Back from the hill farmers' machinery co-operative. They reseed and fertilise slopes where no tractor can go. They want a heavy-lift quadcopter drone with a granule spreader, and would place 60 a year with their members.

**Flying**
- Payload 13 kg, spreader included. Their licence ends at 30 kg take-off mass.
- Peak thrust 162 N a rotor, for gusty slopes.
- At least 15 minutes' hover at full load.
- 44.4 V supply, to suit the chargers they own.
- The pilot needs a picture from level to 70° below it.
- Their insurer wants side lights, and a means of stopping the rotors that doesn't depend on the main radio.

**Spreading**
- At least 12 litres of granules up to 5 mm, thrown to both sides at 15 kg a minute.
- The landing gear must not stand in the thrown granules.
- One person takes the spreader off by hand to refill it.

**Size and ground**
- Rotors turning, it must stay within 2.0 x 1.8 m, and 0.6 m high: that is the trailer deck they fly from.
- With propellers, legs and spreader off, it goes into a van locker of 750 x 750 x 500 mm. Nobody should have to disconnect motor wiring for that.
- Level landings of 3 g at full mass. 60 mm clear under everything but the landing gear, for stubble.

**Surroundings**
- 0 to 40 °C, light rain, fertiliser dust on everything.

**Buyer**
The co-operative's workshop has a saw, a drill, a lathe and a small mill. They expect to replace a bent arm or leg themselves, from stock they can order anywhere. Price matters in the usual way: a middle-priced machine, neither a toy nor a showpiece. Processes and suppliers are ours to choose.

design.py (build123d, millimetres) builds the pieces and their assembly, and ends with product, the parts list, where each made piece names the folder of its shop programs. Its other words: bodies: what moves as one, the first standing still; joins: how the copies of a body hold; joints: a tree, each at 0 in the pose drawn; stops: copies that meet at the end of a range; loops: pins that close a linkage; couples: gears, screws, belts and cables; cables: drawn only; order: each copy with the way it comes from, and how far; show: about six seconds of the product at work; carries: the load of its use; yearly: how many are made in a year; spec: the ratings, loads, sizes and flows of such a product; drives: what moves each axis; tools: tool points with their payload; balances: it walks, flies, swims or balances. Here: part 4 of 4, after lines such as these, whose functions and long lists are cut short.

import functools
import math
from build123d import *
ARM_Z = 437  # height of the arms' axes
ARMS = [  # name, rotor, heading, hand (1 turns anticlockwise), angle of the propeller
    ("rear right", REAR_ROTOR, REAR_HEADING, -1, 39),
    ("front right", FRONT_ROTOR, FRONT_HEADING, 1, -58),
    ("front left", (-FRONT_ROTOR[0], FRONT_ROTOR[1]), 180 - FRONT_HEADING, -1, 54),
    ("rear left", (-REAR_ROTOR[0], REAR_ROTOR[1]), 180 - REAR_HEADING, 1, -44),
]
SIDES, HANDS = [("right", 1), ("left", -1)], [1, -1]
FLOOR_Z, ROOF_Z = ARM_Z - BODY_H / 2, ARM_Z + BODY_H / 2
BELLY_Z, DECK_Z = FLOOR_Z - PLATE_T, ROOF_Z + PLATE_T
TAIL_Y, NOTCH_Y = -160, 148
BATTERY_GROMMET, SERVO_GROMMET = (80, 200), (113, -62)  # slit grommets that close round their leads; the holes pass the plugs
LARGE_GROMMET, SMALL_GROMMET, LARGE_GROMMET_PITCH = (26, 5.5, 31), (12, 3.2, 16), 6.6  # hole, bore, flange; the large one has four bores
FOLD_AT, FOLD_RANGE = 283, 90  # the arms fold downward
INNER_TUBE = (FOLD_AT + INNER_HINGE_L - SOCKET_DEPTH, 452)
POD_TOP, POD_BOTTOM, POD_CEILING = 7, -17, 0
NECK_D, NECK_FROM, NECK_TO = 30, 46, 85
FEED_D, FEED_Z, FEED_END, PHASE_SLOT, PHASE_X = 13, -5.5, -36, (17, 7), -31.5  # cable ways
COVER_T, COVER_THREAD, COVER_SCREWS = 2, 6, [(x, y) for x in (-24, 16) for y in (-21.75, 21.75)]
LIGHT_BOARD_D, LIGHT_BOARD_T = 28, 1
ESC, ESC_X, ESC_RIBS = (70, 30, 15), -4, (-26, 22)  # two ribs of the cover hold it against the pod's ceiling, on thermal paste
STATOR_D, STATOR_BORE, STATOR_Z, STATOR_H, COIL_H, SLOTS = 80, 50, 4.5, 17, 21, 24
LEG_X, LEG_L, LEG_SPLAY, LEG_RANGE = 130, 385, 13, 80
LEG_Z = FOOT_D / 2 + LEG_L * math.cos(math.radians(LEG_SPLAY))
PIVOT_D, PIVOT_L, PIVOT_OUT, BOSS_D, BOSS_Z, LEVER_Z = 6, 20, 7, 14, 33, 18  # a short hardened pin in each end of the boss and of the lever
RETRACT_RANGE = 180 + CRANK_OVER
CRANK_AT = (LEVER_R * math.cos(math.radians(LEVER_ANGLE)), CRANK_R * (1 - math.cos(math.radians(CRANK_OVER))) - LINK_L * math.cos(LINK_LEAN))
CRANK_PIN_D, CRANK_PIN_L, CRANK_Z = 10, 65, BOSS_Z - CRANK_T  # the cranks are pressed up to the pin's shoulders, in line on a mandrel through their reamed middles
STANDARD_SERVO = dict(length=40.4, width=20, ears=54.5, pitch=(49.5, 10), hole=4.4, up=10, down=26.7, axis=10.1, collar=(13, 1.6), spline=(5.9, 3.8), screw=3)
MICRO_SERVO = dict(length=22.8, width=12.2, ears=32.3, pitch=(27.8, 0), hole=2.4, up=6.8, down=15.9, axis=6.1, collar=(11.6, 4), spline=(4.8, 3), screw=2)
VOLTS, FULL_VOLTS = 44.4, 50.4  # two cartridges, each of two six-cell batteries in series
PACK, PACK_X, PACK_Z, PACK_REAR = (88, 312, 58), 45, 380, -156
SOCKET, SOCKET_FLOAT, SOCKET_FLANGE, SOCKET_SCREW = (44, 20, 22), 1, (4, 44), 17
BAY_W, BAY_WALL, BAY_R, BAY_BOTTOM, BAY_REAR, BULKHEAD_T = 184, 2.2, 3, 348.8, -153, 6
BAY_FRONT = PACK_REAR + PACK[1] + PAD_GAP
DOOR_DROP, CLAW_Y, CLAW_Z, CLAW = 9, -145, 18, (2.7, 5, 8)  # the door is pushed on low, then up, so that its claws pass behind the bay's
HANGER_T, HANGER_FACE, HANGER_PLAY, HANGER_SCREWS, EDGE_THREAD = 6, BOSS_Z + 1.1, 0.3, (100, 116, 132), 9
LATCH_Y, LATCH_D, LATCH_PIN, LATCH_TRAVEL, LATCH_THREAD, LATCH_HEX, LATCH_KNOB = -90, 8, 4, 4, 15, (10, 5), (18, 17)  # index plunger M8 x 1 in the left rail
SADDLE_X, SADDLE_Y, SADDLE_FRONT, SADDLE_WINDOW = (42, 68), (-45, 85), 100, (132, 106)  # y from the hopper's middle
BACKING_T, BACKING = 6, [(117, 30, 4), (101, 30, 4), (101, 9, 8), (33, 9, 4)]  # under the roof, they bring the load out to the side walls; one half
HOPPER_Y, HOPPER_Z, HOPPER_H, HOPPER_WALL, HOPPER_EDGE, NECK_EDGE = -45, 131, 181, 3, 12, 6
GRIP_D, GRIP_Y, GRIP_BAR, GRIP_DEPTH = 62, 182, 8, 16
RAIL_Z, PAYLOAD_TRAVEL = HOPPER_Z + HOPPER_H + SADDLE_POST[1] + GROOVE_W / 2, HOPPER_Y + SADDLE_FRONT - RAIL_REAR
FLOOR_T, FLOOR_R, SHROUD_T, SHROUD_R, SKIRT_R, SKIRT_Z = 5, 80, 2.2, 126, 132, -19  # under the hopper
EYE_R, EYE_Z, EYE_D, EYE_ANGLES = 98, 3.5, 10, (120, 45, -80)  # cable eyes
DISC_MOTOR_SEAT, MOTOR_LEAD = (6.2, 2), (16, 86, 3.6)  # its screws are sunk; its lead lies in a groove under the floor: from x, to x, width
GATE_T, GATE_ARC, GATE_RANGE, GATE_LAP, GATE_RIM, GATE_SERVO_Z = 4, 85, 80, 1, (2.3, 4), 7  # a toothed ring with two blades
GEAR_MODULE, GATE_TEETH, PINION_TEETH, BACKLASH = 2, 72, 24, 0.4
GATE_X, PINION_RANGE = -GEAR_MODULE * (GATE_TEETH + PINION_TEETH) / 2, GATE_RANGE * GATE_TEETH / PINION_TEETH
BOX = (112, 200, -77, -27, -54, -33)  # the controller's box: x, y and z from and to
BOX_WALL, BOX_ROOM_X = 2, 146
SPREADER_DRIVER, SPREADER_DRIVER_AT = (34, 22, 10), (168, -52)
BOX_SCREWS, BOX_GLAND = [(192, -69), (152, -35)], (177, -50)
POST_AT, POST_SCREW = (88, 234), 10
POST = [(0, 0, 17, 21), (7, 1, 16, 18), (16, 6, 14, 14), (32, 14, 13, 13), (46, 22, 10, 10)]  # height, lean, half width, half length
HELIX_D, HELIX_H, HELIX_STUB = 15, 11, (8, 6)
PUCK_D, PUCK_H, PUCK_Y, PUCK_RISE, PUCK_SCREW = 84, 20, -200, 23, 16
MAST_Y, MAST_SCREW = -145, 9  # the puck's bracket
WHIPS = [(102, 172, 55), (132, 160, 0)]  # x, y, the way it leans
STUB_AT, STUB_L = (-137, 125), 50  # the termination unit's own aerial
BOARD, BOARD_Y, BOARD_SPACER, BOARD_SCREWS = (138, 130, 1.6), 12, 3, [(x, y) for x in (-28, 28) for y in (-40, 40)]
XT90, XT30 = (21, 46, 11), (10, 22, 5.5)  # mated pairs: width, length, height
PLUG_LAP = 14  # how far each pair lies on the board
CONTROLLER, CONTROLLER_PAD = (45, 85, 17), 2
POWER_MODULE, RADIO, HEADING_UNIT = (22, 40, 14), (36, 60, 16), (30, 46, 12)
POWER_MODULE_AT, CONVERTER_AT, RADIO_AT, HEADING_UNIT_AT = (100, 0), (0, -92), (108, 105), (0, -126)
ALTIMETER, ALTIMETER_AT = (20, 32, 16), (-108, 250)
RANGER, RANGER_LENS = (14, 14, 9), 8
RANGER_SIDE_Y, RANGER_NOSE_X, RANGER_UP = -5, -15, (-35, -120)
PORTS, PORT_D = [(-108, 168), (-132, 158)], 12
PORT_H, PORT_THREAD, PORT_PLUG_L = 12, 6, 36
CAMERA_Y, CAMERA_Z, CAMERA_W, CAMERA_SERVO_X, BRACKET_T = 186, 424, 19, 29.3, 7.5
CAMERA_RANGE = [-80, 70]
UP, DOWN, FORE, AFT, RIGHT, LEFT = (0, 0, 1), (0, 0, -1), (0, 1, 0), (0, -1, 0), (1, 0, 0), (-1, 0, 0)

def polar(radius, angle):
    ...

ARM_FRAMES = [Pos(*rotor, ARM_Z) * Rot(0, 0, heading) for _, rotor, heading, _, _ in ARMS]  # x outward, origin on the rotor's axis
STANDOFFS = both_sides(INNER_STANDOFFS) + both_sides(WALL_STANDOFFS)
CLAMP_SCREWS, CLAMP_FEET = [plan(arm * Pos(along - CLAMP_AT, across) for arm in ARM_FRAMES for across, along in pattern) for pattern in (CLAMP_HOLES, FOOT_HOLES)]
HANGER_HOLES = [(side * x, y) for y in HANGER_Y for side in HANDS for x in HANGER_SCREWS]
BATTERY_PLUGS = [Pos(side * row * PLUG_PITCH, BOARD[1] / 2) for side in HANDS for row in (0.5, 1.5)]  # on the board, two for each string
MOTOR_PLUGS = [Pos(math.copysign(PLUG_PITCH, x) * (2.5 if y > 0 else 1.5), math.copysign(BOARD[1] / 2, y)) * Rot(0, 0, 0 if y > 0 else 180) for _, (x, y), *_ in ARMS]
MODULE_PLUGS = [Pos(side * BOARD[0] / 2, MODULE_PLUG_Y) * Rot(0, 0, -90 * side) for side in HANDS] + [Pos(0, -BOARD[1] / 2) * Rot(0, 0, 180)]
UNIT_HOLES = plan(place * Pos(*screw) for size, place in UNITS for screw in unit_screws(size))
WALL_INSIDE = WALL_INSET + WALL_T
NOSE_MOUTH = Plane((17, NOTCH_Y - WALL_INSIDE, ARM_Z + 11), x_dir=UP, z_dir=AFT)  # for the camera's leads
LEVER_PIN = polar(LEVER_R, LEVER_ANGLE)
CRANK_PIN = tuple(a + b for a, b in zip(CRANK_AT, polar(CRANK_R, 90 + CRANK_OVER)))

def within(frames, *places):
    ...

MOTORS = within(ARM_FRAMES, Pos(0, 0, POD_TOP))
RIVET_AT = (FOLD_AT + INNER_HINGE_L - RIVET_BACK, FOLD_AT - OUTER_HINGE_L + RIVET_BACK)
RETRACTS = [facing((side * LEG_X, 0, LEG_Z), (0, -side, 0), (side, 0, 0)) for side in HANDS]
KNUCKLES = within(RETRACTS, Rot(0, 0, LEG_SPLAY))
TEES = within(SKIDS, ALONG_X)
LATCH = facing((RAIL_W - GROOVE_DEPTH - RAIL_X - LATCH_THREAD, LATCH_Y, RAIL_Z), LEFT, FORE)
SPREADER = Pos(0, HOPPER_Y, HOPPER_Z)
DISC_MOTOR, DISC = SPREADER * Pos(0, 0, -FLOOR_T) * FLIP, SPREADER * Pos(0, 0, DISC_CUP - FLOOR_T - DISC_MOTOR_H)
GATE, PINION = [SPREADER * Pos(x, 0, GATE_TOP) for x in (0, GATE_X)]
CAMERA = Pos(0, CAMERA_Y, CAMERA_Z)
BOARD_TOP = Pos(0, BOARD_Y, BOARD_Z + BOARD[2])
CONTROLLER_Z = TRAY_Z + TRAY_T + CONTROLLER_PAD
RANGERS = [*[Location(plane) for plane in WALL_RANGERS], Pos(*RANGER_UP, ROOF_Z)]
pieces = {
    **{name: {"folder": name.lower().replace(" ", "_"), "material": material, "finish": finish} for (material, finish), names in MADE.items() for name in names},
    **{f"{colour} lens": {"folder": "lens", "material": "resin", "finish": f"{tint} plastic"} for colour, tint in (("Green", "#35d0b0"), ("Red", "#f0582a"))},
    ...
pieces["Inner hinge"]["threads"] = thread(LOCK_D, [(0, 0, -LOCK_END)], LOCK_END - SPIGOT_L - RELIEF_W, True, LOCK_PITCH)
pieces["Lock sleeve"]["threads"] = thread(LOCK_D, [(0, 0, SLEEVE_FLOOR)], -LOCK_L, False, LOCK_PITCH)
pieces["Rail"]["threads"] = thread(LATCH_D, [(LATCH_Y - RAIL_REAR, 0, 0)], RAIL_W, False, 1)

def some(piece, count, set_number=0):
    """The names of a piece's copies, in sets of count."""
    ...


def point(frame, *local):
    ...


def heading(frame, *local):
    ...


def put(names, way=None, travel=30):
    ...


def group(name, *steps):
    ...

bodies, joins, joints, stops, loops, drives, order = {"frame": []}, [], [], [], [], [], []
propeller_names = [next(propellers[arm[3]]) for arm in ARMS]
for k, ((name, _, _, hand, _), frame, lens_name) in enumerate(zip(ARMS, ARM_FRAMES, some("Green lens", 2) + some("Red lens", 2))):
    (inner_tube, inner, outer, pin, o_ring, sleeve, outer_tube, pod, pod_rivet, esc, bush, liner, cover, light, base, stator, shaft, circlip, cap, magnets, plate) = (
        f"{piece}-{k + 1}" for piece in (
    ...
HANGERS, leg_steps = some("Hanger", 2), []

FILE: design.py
for k, (name, side) in enumerate(SIDES):
    (servo, output, horn, horn_screw, crank_pin, spacer, rod, knuckle, strut, tee, skid) = (
        f"{piece}-{k + 1}" for piece in (
            "Retract servo", "Retract servo output", "Servo horn", "Horn screw", "Crank pin", "Link spacer", "Stop rod", "Knuckle", "Strut", "Tee", "Skid"))
    bushes, crank_bushes, cranks, links, caps = (some(piece, 2, k) for piece in ("Pivot bush", "Crank bush", "Crank", "Link", "Skid cap"))
    pins, bolts, nuts, frame = some("Leg pin", 4, k), some("Cross bolt", 3, k), some("Cross nut", 3, k), KNUCKLES[k]
    bodies[f"{name} leg"] = [knuckle, *pins, strut, tee, skid, *bolts, *nuts, *caps]
    bodies[f"{name} crank"] = [*cranks, crank_pin, spacer, output, horn, horn_screw, *some("Crank screw", 2, k)]
    joins += [*[[pin, knuckle, "press"] for pin in pins], *[[crank_pin, crank, "press"] for crank in cranks], *[[cap, skid, "press"] for cap in caps],
              *[[bush, hanger, "press"] for bush, hanger in zip(bushes + crank_bushes, 2 * HANGERS)]]  # bushes are sold oversize, and drawn as fitted
    joints += [  # the legs move in flight only
        {"name": f"{name} retract", "type": "hinge", "on": "frame", "moves": f"{name} crank", "at": point(RETRACTS[k], *CRANK_AT, side * HANGER_FACE), "axis": [0, side, 0],
         "range": [0, RETRACT_RANGE]},
        {"name": f"{name} leg", "type": "hinge", "on": "frame", "moves": f"{name} leg", "at": point(frame, 0, 0, 0), "axis": [0, -side, 0], "range": [-0.3, LEG_RANGE]}]
    stops += [{"joint": f"{name} retract", "at": 0, "between": [cranks[0], rod]}]
    drives += [{"joint": f"{name} retract", "by": [servo, output], "rated": 1.1, "peak": 3.2, "speed": 45, "brake": False}]
    for end, aft, link in zip(("rear", "front"), (1, -1), links):
        body, z = f"{name} {end} link", side * aft * (LEVER_Z + CRANK_Z) / 2
        bodies[body] = [link]
        joints.append({"name": body, "type": "hinge", "on": f"{name} crank", "moves": body, "at": point(RETRACTS[k], *CRANK_PIN, z), "axis": [0, side, 0]})
        loops.append({"between": [body, f"{name} leg"], "at": point(RETRACTS[k], *LEVER_PIN, z), "axis": [0, side, 0]})
    order += [
        group(f"{name} driven crank", put(cranks[0]), put(horn, AFT), put(some("Crank screw", 2, k), FORE)),
        group(f"{name} crank pin", put(crank_pin), put(spacer, AFT, 60), put(links[0], AFT)),
        group(f"{name} retract", put(knuckle), put(pins[:2], AFT), put(pins[2:], FORE), put(f"@{name} crank pin", AFT, 90), put(links[1], FORE),
              put(f"@{name} driven crank", AFT), put(cranks[1], FORE))]
    leg_steps += [
        put(some("Servo spacer", 4, k), AFT), put([servo, output], AFT), put(some("Servo screw", 4, k), AFT, 50), put(horn_screw, FORE, 100),
        put(strut, heading(frame, 0, -1, 0), 50), put(tee, heading(frame, 0, -1, 0), 60), put(skid, AFT, 280),
        put(bolts[0], heading(frame, 0, 0, 1), 40), put(nuts[0], heading(frame, 0, 0, -1), 10),
        put(bolts[1:], heading(frame, 1, 0, 0), 40), put(nuts[1:], heading(frame, -1, 0, 0)),
        put(caps[0], heading(frame, 0, 0, 1), 50), put(caps[1], heading(frame, 0, 0, -1), 50)]
order += [
    *[group(f"{end} hanger", put(HANGERS[k]), put(some("Pivot bush", 4)[k::2] + some("Crank bush", 4)[k::2], way)) for k, (end, way) in enumerate((("rear", FORE), ("front", AFT)))],
    group("latch", put(["Latch body-1", "Latch plunger-1"]), put("Latch nut-1", RIGHT)),
    group("gear", put("@rear hanger"), put(some("Stop rod", 2), FORE), put([f"@{name} retract" for name, _ in SIDES], FORE, 40), put("@front hanger", FORE),
          put(some("Stop screw", 4)[::2], AFT), put(some("Stop screw", 4)[1::2], FORE), *leg_steps,
          put(some("Rail", 2), DOWN), put(some("Rail screw", 4), DOWN), put("@latch", LEFT))]

PLUGS = some("Battery plug", 4) + some("Motor plug", 4) + some("Module plug", 3)
RANGER_HOSTS = ["Rear wall-1", "Rear wall-1", "Rear wall-1", "Front wall-1", "Top plate-1"]
MOUNTS = ["Nose post-1", "Nose post-1", "Nose post-2", "Nose post-2", "Puck bracket-1", "Puck bracket-1"]
RIVET_NUTS, BAY_INSERTS = some("Rivet nut", 4), some("Bay insert", 6)
bodies |= {
    "camera": ["Camera servo output-1", "Camera horn-1", "Camera horn screw-1", "Camera cradle-1", *some("Cradle screw", 2), "Camera-1", *some("Camera screw", 2)],
    "latch": ["Latch plunger-1"],
    "spreader": ["Saddle-1", *some("Saddle post", 8), *some("Backing plate", 4), *some("Saddle screw", 8), "Hopper-1", *RIVET_NUTS, *some("Lid", 2),
                 "Spreader housing-1", *some("Housing screw", 4), "Disc motor stator-1", *some("Disc motor screw", 4), "Gate servo-1", *some("Gate servo screw", 4),
                 *some("Guide insert", 3), *some("Gate guide", 3), *some("Guide screw", 3), "Spreader driver-1", "Box cover-1", *some("Box screw", 2), "Box grommet-1"],
    "gate pinion": ["Gate servo output-1", "Servo horn-3", "Horn screw-3", "Gate pinion-1", *some("Pinion screw", 2)],
    "gate": ["Gate-1"],
    "disc": ["Disc motor bell-1", "Disc-1", *some("Disc screw", 4), "Stirrer-1", "Stirrer screw-1", *some("Stirrer pin", 2)]}
joins += [
    *[[plug, "Distribution board-1", "solder"] for plug in PLUGS],
    *[[ranger, host, "glue"] for ranger, host in zip(some("Distance sensor", 5), RANGER_HOSTS)],
    *[[insert, host, "press"] for insert, host in zip(some("Mount insert", 6), MOUNTS)],  # all inserts are melted in
    *[[insert, "Battery bay-1", "press"] for insert in BAY_INSERTS],
    *[[insert, "Spreader housing-1", "press"] for insert in some("Guide insert", 3)],
    *[[pad, "Battery bay-1", "glue"] for pad in some("Battery pad", 2)],
    *[[pin, "Stirrer-1", "press"] for pin in some("Stirrer pin", 2)],
    *[[antenna, post, "glue"] for antenna, post in zip(some("Heading antenna", 2), some("Nose post", 2))],
    *[[nut, "Hopper-1", "crimp"] for nut in RIVET_NUTS],
    *[[lid, "Hopper-1", "snap"] for lid in some("Lid", 2)],
    *[[grommet, "Bottom plate-1", "snap"] for grommet in some("Battery grommet", 2)],
    ["Battery door-1", "Battery bay-1", "snap"], ["Front wall-1", "Rear wall-1", "glue"], ["Gasket-1", "Bottom plate-1", "glue"], ["Gasket-2", "Top plate-1", "glue"],
    ["Damping pad-1", "Tray-1", "glue"], ["Flight controller-1", "Damping pad-1", "glue"], ["Spreader driver-1", "Spreader housing-1", "glue"]]
joints += [
    {"name": "camera tilt", "type": "hinge", "on": "frame", "moves": "camera", "at": point(CAMERA, 0, 0, 0), "axis": [1, 0, 0], "range": CAMERA_RANGE},
    {"name": "latch", "type": "slide", "on": "frame", "moves": "latch", "at": point(LATCH, 0, 0, 0), "axis": LEFT, "range": [0, LATCH_TRAVEL],
     "holds_by": ["Latch plunger-1", "Latch body-1"]},
    {"name": "payload", "type": "slide", "on": "frame", "moves": "spreader", "at": [0, 0, RAIL_Z], "axis": AFT, "range": [0, PAYLOAD_TRAVEL],
     "after": {"latch": LATCH_TRAVEL}, "comes_out": True, "holds_by": ["Latch plunger-1", "Saddle-1"]},
    {"name": "gate pinion", "type": "hinge", "on": "spreader", "moves": "gate pinion", "at": point(PINION, 0, 0, 0), "axis": DOWN, "range": [0, PINION_RANGE]},
    {"name": "gate", "type": "hinge", "on": "spreader", "moves": "gate", "at": point(GATE, 0, 0, 0), "axis": UP, "range": [0, GATE_RANGE]},
    {"name": "disc", "type": "hinge", "on": "spreader", "moves": "disc", "at": point(DISC, 0, 0, 0), "axis": UP}]
stops += [{"joint": "payload", "at": 0, "between": ["Saddle-1", "Rail-1"]}]
couples = [{"follows": "gate", "drive": "gate pinion", "ratio": PINION_TEETH / GATE_TEETH, "between": ["Gate-1", "Gate pinion-1"]}]
drives += [
    {"joint": "camera tilt", "by": ["Camera servo-1", "Camera servo output-1"], "rated": 0.06, "peak": 0.18, "speed": 300, "brake": False},
    {"joint": "gate pinion", "by": ["Gate servo-1", "Gate servo output-1"], "rated": 0.65, "peak": 2, "speed": 200, "brake": False},
    {"joint": "disc", "by": ["Disc motor stator-1", "Disc motor bell-1"], "rated": 0.45, "peak": 0.8, "speed": 7200, "brake": False}]
order += [
    group("power board", put("Distribution board-1"), put(PLUGS, UP)),
    group("eye", put("Camera bracket-1"), put(["Camera servo-1", "Camera servo output-1"], LEFT, 60), put(some("Camera servo screw", 2), LEFT, 15),
          put("Camera horn-1", LEFT), put("Camera horn screw-1", LEFT), put("Camera cradle-1", LEFT), put(some("Cradle screw", 2), LEFT, 40),
          put("Camera-1", FORE), put(some("Camera screw", 2), DOWN)),
    group("nose", put("Front wall-1"), put(["Distance sensor-4", "Nose grommet-1"], AFT), put("@eye", FORE, 10), put(some("Bracket screw", 2), AFT)),
    group("tail", put("Rear wall-1"), *[put(f"Distance sensor-{k + 1}", heading(RANGERS[k], 0, 0, -1)) for k in range(3)]),
    group("bay", put("Battery bay-1"), put(BAY_INSERTS, UP), put(some("Battery pad", 2), AFT, 330), put(some("Battery socket", 2), FORE), put(some("Socket screw", 4), FORE)),
    group("stirrer", put("Stirrer-1"), put("Stirrer pin-1", FORE), put("Stirrer pin-2", AFT)),
    group("spinner", put("Spreader housing-1"), put(some("Guide insert", 3), DOWN), put(["Gate servo-1", "Gate servo output-1"], UP), put(some("Gate servo screw", 4), UP, 40),
          put("Servo horn-3", DOWN, 60), put("Horn screw-3", DOWN, 60), put("Gate pinion-1", DOWN, 60), put(some("Pinion screw", 2), DOWN, 60),
          put(["Disc motor stator-1", "Disc motor bell-1"], DOWN, 60), put(some("Disc motor screw", 4), UP), put("@stirrer", UP), put("Stirrer screw-1", RIGHT, 15),
          put("Spreader driver-1", UP, 60), put("Box cover-1", UP, 50), put([*some("Box screw", 2), "Box grommet-1"], UP, 50)),
    group("spreader", put("Hopper-1"), put(RIVET_NUTS, DOWN), put("@spinner", DOWN, 60), put(some("Housing screw", 4), DOWN, 60),
          put("Gate-1", DOWN, 60), put(some("Gate guide", 3), DOWN, 60), put(some("Guide screw", 3), DOWN, 60), put("Disc-1", DOWN, 40), put(some("Disc screw", 4), DOWN),
          *[{"put": [plate], "path": [[0, 0, -15], [-side * (BACKING[0][0] + BACKING[-1][0]) / 2, 0, 0], [0, math.copysign(GRIP_Y - 10, y) - y, 0], [0, 0, 50]]}
            for plate, (side, y) in zip(some("Backing plate", 4), [(side, y) for side in HANDS for y in SADDLE_Y])],
          put(some("Saddle post", 8), UP), put("Saddle-1", UP), put(some("Saddle screw", 8), UP), put(some("Lid", 2), UP)),
    *[group(f"mount {k + 1}", put(MOUNTS[2 * k]), put(some("Mount insert", 2, k), DOWN), *steps) for k, steps in enumerate((
        [put("Heading antenna-1", UP)], [put("Heading antenna-2", UP)], [put("Satellite puck-1", UP), put(some("Puck screw", 2), DOWN)]))],
    group("roof", put("Top plate-1"), put([f"@mount {k + 1}" for k in range(3)], UP), put(some("Mount screw", 6), DOWN), put(["Distance sensor-5", "Gasket-2"], DOWN)),
    put("Bottom plate-1"),
    put(["Gasket-1", *some("Battery grommet", 2), *some("Servo grommet", 2)], UP),
    put(some("Standoff", len(STANDOFFS)), UP), put(some("Bottom screw", len(STANDOFFS)), DOWN),
    put(some("Board spacer", 4), UP, 50), put("@power board", UP, 50), put(some("Board screw", 4), DOWN), put(some("Tray post", 4), UP, 50),
    put("Tray-1", UP), put(some("Tray screw", 4), UP), put("Damping pad-1", UP), put("Flight controller-1", UP),
    put([*some("Power module", 2), "Radio-1", "Termination unit-1", "Heading receiver-1", "Payload converter-1"], UP, 50), put(some("Unit screw", len(UNIT_HOLES)), DOWN),
    put("Altimeter-1", DOWN), put(some("Altimeter screw", 2), UP, 50),
    put([*some("Payload socket", 2), *some("Whip antenna", 2), "Termination antenna-1"], DOWN), put(some("Socket nut", 2) + some("Whip nut", 3), UP, 50),
    put("@nose", UP, 80), put("@tail", UP, 60), *[put(f"Arm grommet-{k + 1}", heading(frame, -1, 0, 0), 10) for k, frame in enumerate(ARM_FRAMES)],
    put(some("Lower clamp", 4), UP, 50), put(some("Bottom screw", len(STANDOFFS + CLAMP_FEET))[len(STANDOFFS):], DOWN),
    *[put(f"@{arm[0]} boom", heading(frame, 1, 0, 0), 80) for arm, frame in zip(ARMS, ARM_FRAMES)],
    put([f"@{arm[0]} clamp" for arm in ARMS], UP), put(some("Clamp screw", len(CLAMP_SCREWS)), DOWN, 40),
    put("@bay", DOWN), put(some("Bay screw", 6), UP, 50),
    put("@gear", DOWN, 130), put(some("Hanger screw", len(HANGER_HOLES)), UP, 50),
    put("@roof", UP), put(some("Top screw", len(STANDOFFS + CLAMP_SCREWS)), UP),
    put(some("Battery", 2), AFT, 340), {"put": ["Battery door-1"], "path": [[0, 0, -DOOR_DROP], [0, -30, 0]]},
    {**put("@spreader", AFT, 520), "aside": {"Latch plunger-1": [-LATCH_TRAVEL, 0, 0]}}, put("Payload plug-1", DOWN, 15),
    put(propeller_names, UP), put(some("Propeller plate", 4), UP), put(some("Propeller screw", 16), UP)]


def cable(d, finish, fixed, moving=(), body=None):
    """A cable through corners on the frame, then on another body, bent at each to a radius of three diameters or more."""
    corners = [("frame", Vector(corner)) for corner in fixed] + [(body, Vector(corner)) for corner in moving]
    ways = [(b - a).normalized() for (_, a), (_, b) in zip(corners, corners[1:])]
    through = [(*corners[0], ways[0])]
    for (on, corner), before, after in zip(corners[1:], ways, ways[1:]):
        reach = 3.2 * d * math.tan(math.radians(before.get_angle(after)) / 2)
        through += [(on, corner - before * reach, before), (on, corner + after * reach, after)] if reach > 1 else [(on, corner, before + after)]
    through.append((*corners[-1], ways[-1]))
    return {"d": d, "finish": f"{finish} plastic", "through": [[on, [round(v, 2) for v in at], [round(v, 3) for v in way.normalized()]] for on, at, way in through]}


def route(frame, *corners):
    return [point(frame, *corner) for corner in corners]


def mirrored(side, *corners):
    return [(side * x, y, z) for x, y, z in corners]


def coiled(start):
    """Two loose turns in an arm's outer tube, between its rivets: 25 mm of slack, of which folding takes 18."""
    return [(-222 + 16 * k, *polar(8.5, start + 90 * k)) for k in range(9)]


def through_eyes(z, *angles):
    return [(*polar(EYE_R, angle), EYE_Z + z) for angle in angles]


# Supply rails
#   44.4 V (50.4 charged), 83 A in loaded hover and 280 A peak: two fused cartridges, each through a socket of the bay, two pairs of 10 mm2 leads and two XT90 plugs to the distribution board
#   44.4 V, 21 A each and 70 A peak: from four XT90 plugs through 6 mm2 leads in the arms to the speed controllers, and by three 6 mm2 phases to each stator
#   12 V, 0.05 A: from each speed controller to its light board
#   44.4 V, 2.3 A: from two XT30 plugs to two fused power modules of 100 W, either of which can carry the avionics alone; each gives
#     5 V, 3 A to the flight controller, and through it to the satellite receivers, distance sensors and altimeter
#     7.4 V, 8 A to the flight controller's servo rail: both retract servos and the camera servo
#     12 V, 1.5 A to the radio, and through it to the camera
#   44.4 V, 3 A: from the third XT30 plug to the payload's own fused converter, which gives
#     12 V, 8 A to the spreader's socket, whose driver runs the disc motor (6.3 A, 12 A in its windings) and the gate servo (1.5 A); 24 V, 1 A to the second socket
# Commands: a CAN pair runs from the flight controller to each payload socket, and on through the spreader's lead to its driver
# Stop circuit: all four throttle lines pass through the termination unit, which breaks them on its own receiver, aerial and cell
# Plus lies toward each plug's own +x. An arm's three leads are drawn in from the body, in one braided sleeve; their bullet plugs pass all bores, and go into the speed controller
# Grey leads, and those of servos, antennas and spreader, have several cores; inside the body they end in their units' own plugs, which aren't drawn
POLES_AND_COLOURS = ((1, "red"), (-1, "black"))
LOOM_Z, UNIT_TOP = CONTROLLER_Z + 9, FLOOR_Z + RADIO[2]  # the signal loom lies at the height of the flight controller's sockets
CONTROLLER_X, CONTROLLER_REAR, CONTROLLER_FRONT = CONTROLLER[0] / 2, BOARD_Y - CONTROLLER[1] / 2, BOARD_Y + CONTROLLER[1] / 2
ESC_END, MOUTH = ESC_X - ESC[0] / 2, -INNER_TUBE[1]
cables = []
for k, ((name, (x, y), *_), frame, plug) in enumerate(zip(ARMS, ARM_FRAMES, within([BOARD_TOP], *MOTOR_PLUGS))):
    side, body, end = math.copysign(1, x), f"{name} arm", XT90[1] - PLUG_LAP
    for pole, colour in POLES_AND_COLOURS:
        gap = -2.4 * pole
        start = route(plug, (5 * pole, end, XT90[2] / 2), (5 * pole, end + 13, XT90[2] / 2))
        detour = [(side * 94 + 2.4 * pole, 160, ARM_Z - 5)] if y > 0 else []
        cables.append(cable(4.5, colour, start + detour + route(frame, (MOUTH - 18, gap, -2), (-FOLD_AT - 30, gap, -2)),
                            route(frame, (-FOLD_AT + 20, gap, -2), *coiled(270 - 50 * pole), (-NECK_TO, gap, FEED_Z - 1), (ESC_END, gap, FEED_Z - 1)), body))
        cables.append(cable(1.2, colour, [], route(frame, (9, 1.5 * pole, -ESC[2]), (2, 1.5 * pole, POD_BOTTOM - COVER_T + LIGHT_BOARD_T)), body))
    out = (-RADIO_AT[0] + 4 * k - 12, RADIO_AT[1] + 5 * k - 5)
    loom = [(*out, UNIT_TOP), (*out, LOOM_Z + 3), (side * (97 if y > 0 else 60), out[1], LOOM_Z + 3), *[(side * 97, 165, LOOM_Z)] * (y > 0)]
    cables.append(cable(2.5, "grey", loom + route(frame, (MOUTH - 16, 0, 2.5), (-FOLD_AT - 30, 0, 2.5)),
                        route(frame, (-FOLD_AT + 20, 0, 2.5), (-RIVET_AT[1] - 4, 0, 2.5), *coiled(90), (-NECK_TO, 0, FEED_Z + 3.5), (ESC_END, 0, FEED_Z + 3.5)), body))
    for phase in (-4.8, 0, 4.8):
        cables.append(cable(4.5, "black", [], route(frame, (PHASE_X, phase, POD_CEILING), (PHASE_X, phase, POD_TOP + STATOR_Z - (COIL_H - STATOR_H) / 2)), body))

for plug, reach in zip(within([BOARD_TOP], *MODULE_PLUGS), [POWER_MODULE_AT[0] - BOARD[0] / 2] * 2 + [BOARD_Y - BOARD[1] / 2 - CONVERTER_AT[1]]):
    cables += [cable(2.5, colour, route(plug, *[(2.5 * pole, y, XT30[2] / 2) for y in (XT30[1] - PLUG_LAP, reach - POWER_MODULE[0] / 2)])) for pole, colour in POLES_AND_COLOURS]

for k, side in enumerate(HANDS):
    (grommet_x, grommet_y), module_top, apart = BATTERY_GROMMET, FLOOR_Z + POWER_MODULE[2], LARGE_GROMMET_PITCH / 2
    for row, plug in zip((-1, 1), within([BOARD_TOP], *BATTERY_PLUGS[2 * k:2 * k + 2])):
        for pole, colour in POLES_AND_COLOURS:
            up = side * pole * apart  # the left socket is the right one turned over
            x, y, lane, high = grommet_x + row * apart, grommet_y - up, 131 - row * apart, ARM_Z + 4 - up
            rise = mirrored(side, (x - 8, BAY_FRONT + SOCKET[1], PACK_Z + up), (x, y, PACK_Z + up), (x, y, high), (x, lane, high))
            cables.append(cable(5.5, colour, rise + route(plug, *[(5 * pole, end, XT90[2] / 2) for end in (lane - BOARD_Y - BOARD[1] / 2, XT90[1] - PLUG_LAP)])))
    servo_top = LEG_Z + CRANK_AT[1] + STANDARD_SERVO["length"] - STANDARD_SERVO["axis"]
    post_x, post_y = POST_AT
    cables += [
        cable(4, "grey", mirrored(side, (POWER_MODULE_AT[0], -14, module_top), (POWER_MODULE_AT[0], -14, LOOM_Z), (CONTROLLER_X, -14, LOOM_Z))),
        cable(4, "grey", mirrored(side, (RADIO_AT[0], 85, UNIT_TOP), (RADIO_AT[0], 85, LOOM_Z), (RADIO_AT[0], 40, LOOM_Z), (CONTROLLER_X, 40, LOOM_Z))),
        cable(3.2, "black", mirrored(side, (CONTROLLER_X, -24, LOOM_Z), (88, -24, LOOM_Z), (*SERVO_GROMMET, LOOM_Z), (*SERVO_GROMMET, servo_top))),
        cable(2, "grey", [*mirrored(side, (CONTROLLER_X, RANGER_SIDE_Y, LOOM_Z), (112, RANGER_SIDE_Y, LOOM_Z)), *route(RANGERS[HANDS.index(side)], (3, 0, -RANGER[2] - 6), (3, 0, -RANGER[2]))]),
        cable(3.2, "black", mirrored(side, (12, HEADING_UNIT_AT[1], FLOOR_Z + HEADING_UNIT[2]), (12, HEADING_UNIT_AT[1], ARM_Z + 6), (66, -60, ARM_Z + 6), (66, 100, ARM_Z + 6),
                                   (102, 140, LOOM_Z + 5), (102, 185, LOOM_Z), (post_x, post_y - 5, ARM_Z + 6), (post_x, post_y, DECK_Z - 1), (post_x, post_y + POST[-1][1], DECK_Z + POST[-1][0] - HELIX_STUB[1])))]

GLAND_X, GLAND_Y = BOX_GLAND
PAYLOAD_Z, FEED_HEIGHT, GROOVE_Z = LOOM_Z - 4, FLOOR_Z + 10, MOTOR_LEAD[2] / 2 - FLOOR_T
DRIVER_TOP, CAMERA_BACK = BOX[4] + BOX_WALL + SPREADER_DRIVER[2], CAMERA_Y - CAMERA_W / 2
VIDEO_X, TILT_X, LEAD_Z = NOSE_MOUTH.origin.X - 1.7, NOSE_MOUTH.origin.X + 1.1, NOSE_MOUTH.origin.Z
cables += [
    *[cable(2, "black", [(x - 8, RADIO_AT[1] + RADIO[1] / 2, ARM_Z - 7), (x - 8, 143, ARM_Z - 7), (x, y, ARM_Z - 5), (x, y, BELLY_Z + 8)]) for x, y, _ in WHIPS],
    cable(2, "black", [(-120, 128, UNIT_TOP), (-120, 128, ARM_Z + 4), (*STUB_AT, ARM_Z + 4), (*STUB_AT, BELLY_Z + 8)]),
    *[cable(4, "grey", [(start, CONVERTER_AT[1], FLOOR_Z + POWER_MODULE[2]), (start, CONVERTER_AT[1], PAYLOAD_Z + 1), (lane, -60, PAYLOAD_Z), (lane, 142, PAYLOAD_Z),
                        (x + 2, y, PAYLOAD_Z), (x + 2, y, BELLY_Z + 11)]) for (x, y), start, lane in zip(PORTS, (-5, -12), (-84, -89))],
    *[cable(2, "grey", [(-CONTROLLER_X, start, LOOM_Z), (lane, start, LOOM_Z), (lane, 145, LOOM_Z), (x - 2, y, LOOM_Z), (x - 2, y, BELLY_Z + 11)])
      for (x, y), start, lane in zip(PORTS, (32, 28), (-125, -129))],
    cable(2.5, "grey", [(100, POWER_MODULE[1] / 2, FEED_HEIGHT), (100, RADIO_AT[1] - RADIO[1] / 2, FEED_HEIGHT)]),
    cable(2.5, "grey", [(-104, POWER_MODULE[1] / 2, FEED_HEIGHT), (-104, 59, FEED_HEIGHT), (-84, 59, ARM_Z + 2), (84, 59, ARM_Z + 2), (112, 59, FEED_HEIGHT),
                        (112, RADIO_AT[1] - RADIO[1] / 2, FEED_HEIGHT)]),
    cable(3.2, "black", [(0, PUCK_Y + PUCK_D / 2, DECK_Z + PUCK_RISE + 6), (0, MAST_Y, DECK_Z + PUCK_RISE + 6), (0, MAST_Y, LOOM_Z + 2), (0, CONTROLLER_REAR, LOOM_Z + 2)]),
    cable(3.2, "grey", [(-5, -116, FLOOR_Z + HEADING_UNIT[2]), (-5, -116, LOOM_Z), (-5, CONTROLLER_REAR, LOOM_Z)]),
    cable(2, "grey", [(5, CONTROLLER_REAR, LOOM_Z), (5, -110, LOOM_Z), *route(RANGERS[2], (3, -5, -RANGER[2] - 8), (3, -5, -RANGER[2]))]),
    cable(2, "grey", [(RANGER_NOSE_X, CONTROLLER_FRONT, LOOM_Z), (RANGER_NOSE_X, NOTCH_Y - WALL_INSIDE - RANGER[2], LOOM_Z)]),

    cable(2, "grey", [(-15, CONTROLLER_REAR, LOOM_Z + 4), (-15, -60, LOOM_Z + 4), (RANGER_UP[0], -90, LOOM_Z + 4), (RANGER_UP[0], RANGER_UP[1] + RANGER[1] / 2, LOOM_Z + 4)]),
    cable(2, "grey", [(-20, CONTROLLER_FRONT, LOOM_Z), (-20, 90, LOOM_Z), (-92, 150, LOOM_Z), (-92, 236, LOOM_Z - 14), (*ALTIMETER_AT, ARM_Z - 5), (*ALTIMETER_AT, BELLY_Z)]),
    cable(3.2, "black", [(TILT_X - 2, CONTROLLER_FRONT, LEAD_Z), (TILT_X, 120, LEAD_Z), (TILT_X, 157, LEAD_Z), (40, 170, LEAD_Z), (40, CAMERA_Y, LEAD_Z), (40, CAMERA_Y, CAMERA_Z + MICRO_SERVO["axis"])]),
    cable(2, "black", [(100, 120, UNIT_TOP), (100, 120, LEAD_Z), (VIDEO_X, 120, LEAD_Z), (VIDEO_X, 158, LEAD_Z), (-6, 160, LEAD_Z - 6), (-8, 160, CAMERA_Z)],
          [(0, CAMERA_BACK - 6, CAMERA_Z), (0, CAMERA_BACK, CAMERA_Z)], "camera"),
    cable(5, "black", [(*PORTS[0], BELLY_Z - PORT_H - PORT_PLUG_L), (*PORTS[0], BAY_BOTTOM)],
          route(SPREADER, (-139, 165, HOPPER_H), (-139, 165, 55), (-95, 62, 10), *through_eyes(1.7, 120, 82, 45, 20),
                (GLAND_X + 1.6, GLAND_Y + 1.6, 0), (GLAND_X + 1.6, GLAND_Y + 1.6, DRIVER_TOP)), "spreader"),
    cable(3.2, "black", [], route(SPREADER, (GLAND_X - 3, GLAND_Y, DRIVER_TOP), (GLAND_X - 3, GLAND_Y, -4), (104, 0, 8), (MOTOR_LEAD[1] - 4, 0, GROOVE_Z),
                                  (MOTOR_LEAD[0] + 2, 0, GROOVE_Z)), "spreader"),
    cable(3.2, "black", [], route(SPREADER, (GLAND_X + 1, GLAND_Y - 3.1, DRIVER_TOP), (GLAND_X + 1, GLAND_Y - 3.1, -2), *through_eyes(0, -50, -80, -110),
                                  (GATE_X, -70, 20), (GATE_X, -STANDARD_SERVO["axis"], 20)), "spreader")]

THRUST, PAYLOAD = 162, 13  # newtons a rotor; kilograms, of which the empty spreader takes about 2
LANDING = 3 * 30 * 9.81 / 2  # newtons a skid: 3 g at the take-off mass
ROTOR_JOINTS = [f"{arm[0]} rotor" for arm in ARMS]


def flying(turns, **more):
    return {**{joint: 360 * turns for joint in ROTOR_JOINTS}, **{name.replace("_", " "): value for name, value in more.items()}}


product = {
    "name": "Heavy-lift quadcopter with granule spreader",
    "yearly": 60,
    "pieces": pieces, "bodies": bodies, "joins": joins, "joints": joints, "stops": stops, "loops": loops, "couples": couples, "drives": drives, "cables": cables, "order": order,
    "balances": True,
    "tools": [{"on": "Rail-1", "at": [0, HOPPER_Y, RAIL_Z], "payload_kg": PAYLOAD}],
    "carries": [{"on": some("Rail", 2), "newtons": 9.81 * PAYLOAD}],
    "show": [
        {"move": flying(2), "light": True, "seconds": 1.2},
        {"move": flying(6, right_retract=RETRACT_RANGE, left_retract=RETRACT_RANGE, camera_tilt=-80), "seconds": 1.6, "steady": True},
        {"move": flying(10, gate_pinion=PINION_RANGE, disc=1440, camera_tilt=30), "seconds": 1.6, "steady": True},
        {"move": flying(14, gate_pinion=0, disc=2160, right_retract=0, left_retract=0, camera_tilt=0), "seconds": 1.6, "steady": True}],
    "spec": {
        "grams": 19350,  # 17.35 kg ready to fly, and about 2 kg for the spreader
        "volts": VOLTS,
        "loads": [{"on": f"Motor base-{k + 1}", "newtons": THRUST, "way": UP, "at": point(motor, 0, 0, 0)} for k, motor in enumerate(MOTORS)]
        + [{"on": f"Tee-{k + 1}", "newtons": LANDING, "way": UP, "at": point(tee, 0, 0, 0)} for k, tee in enumerate(TEES)]}}
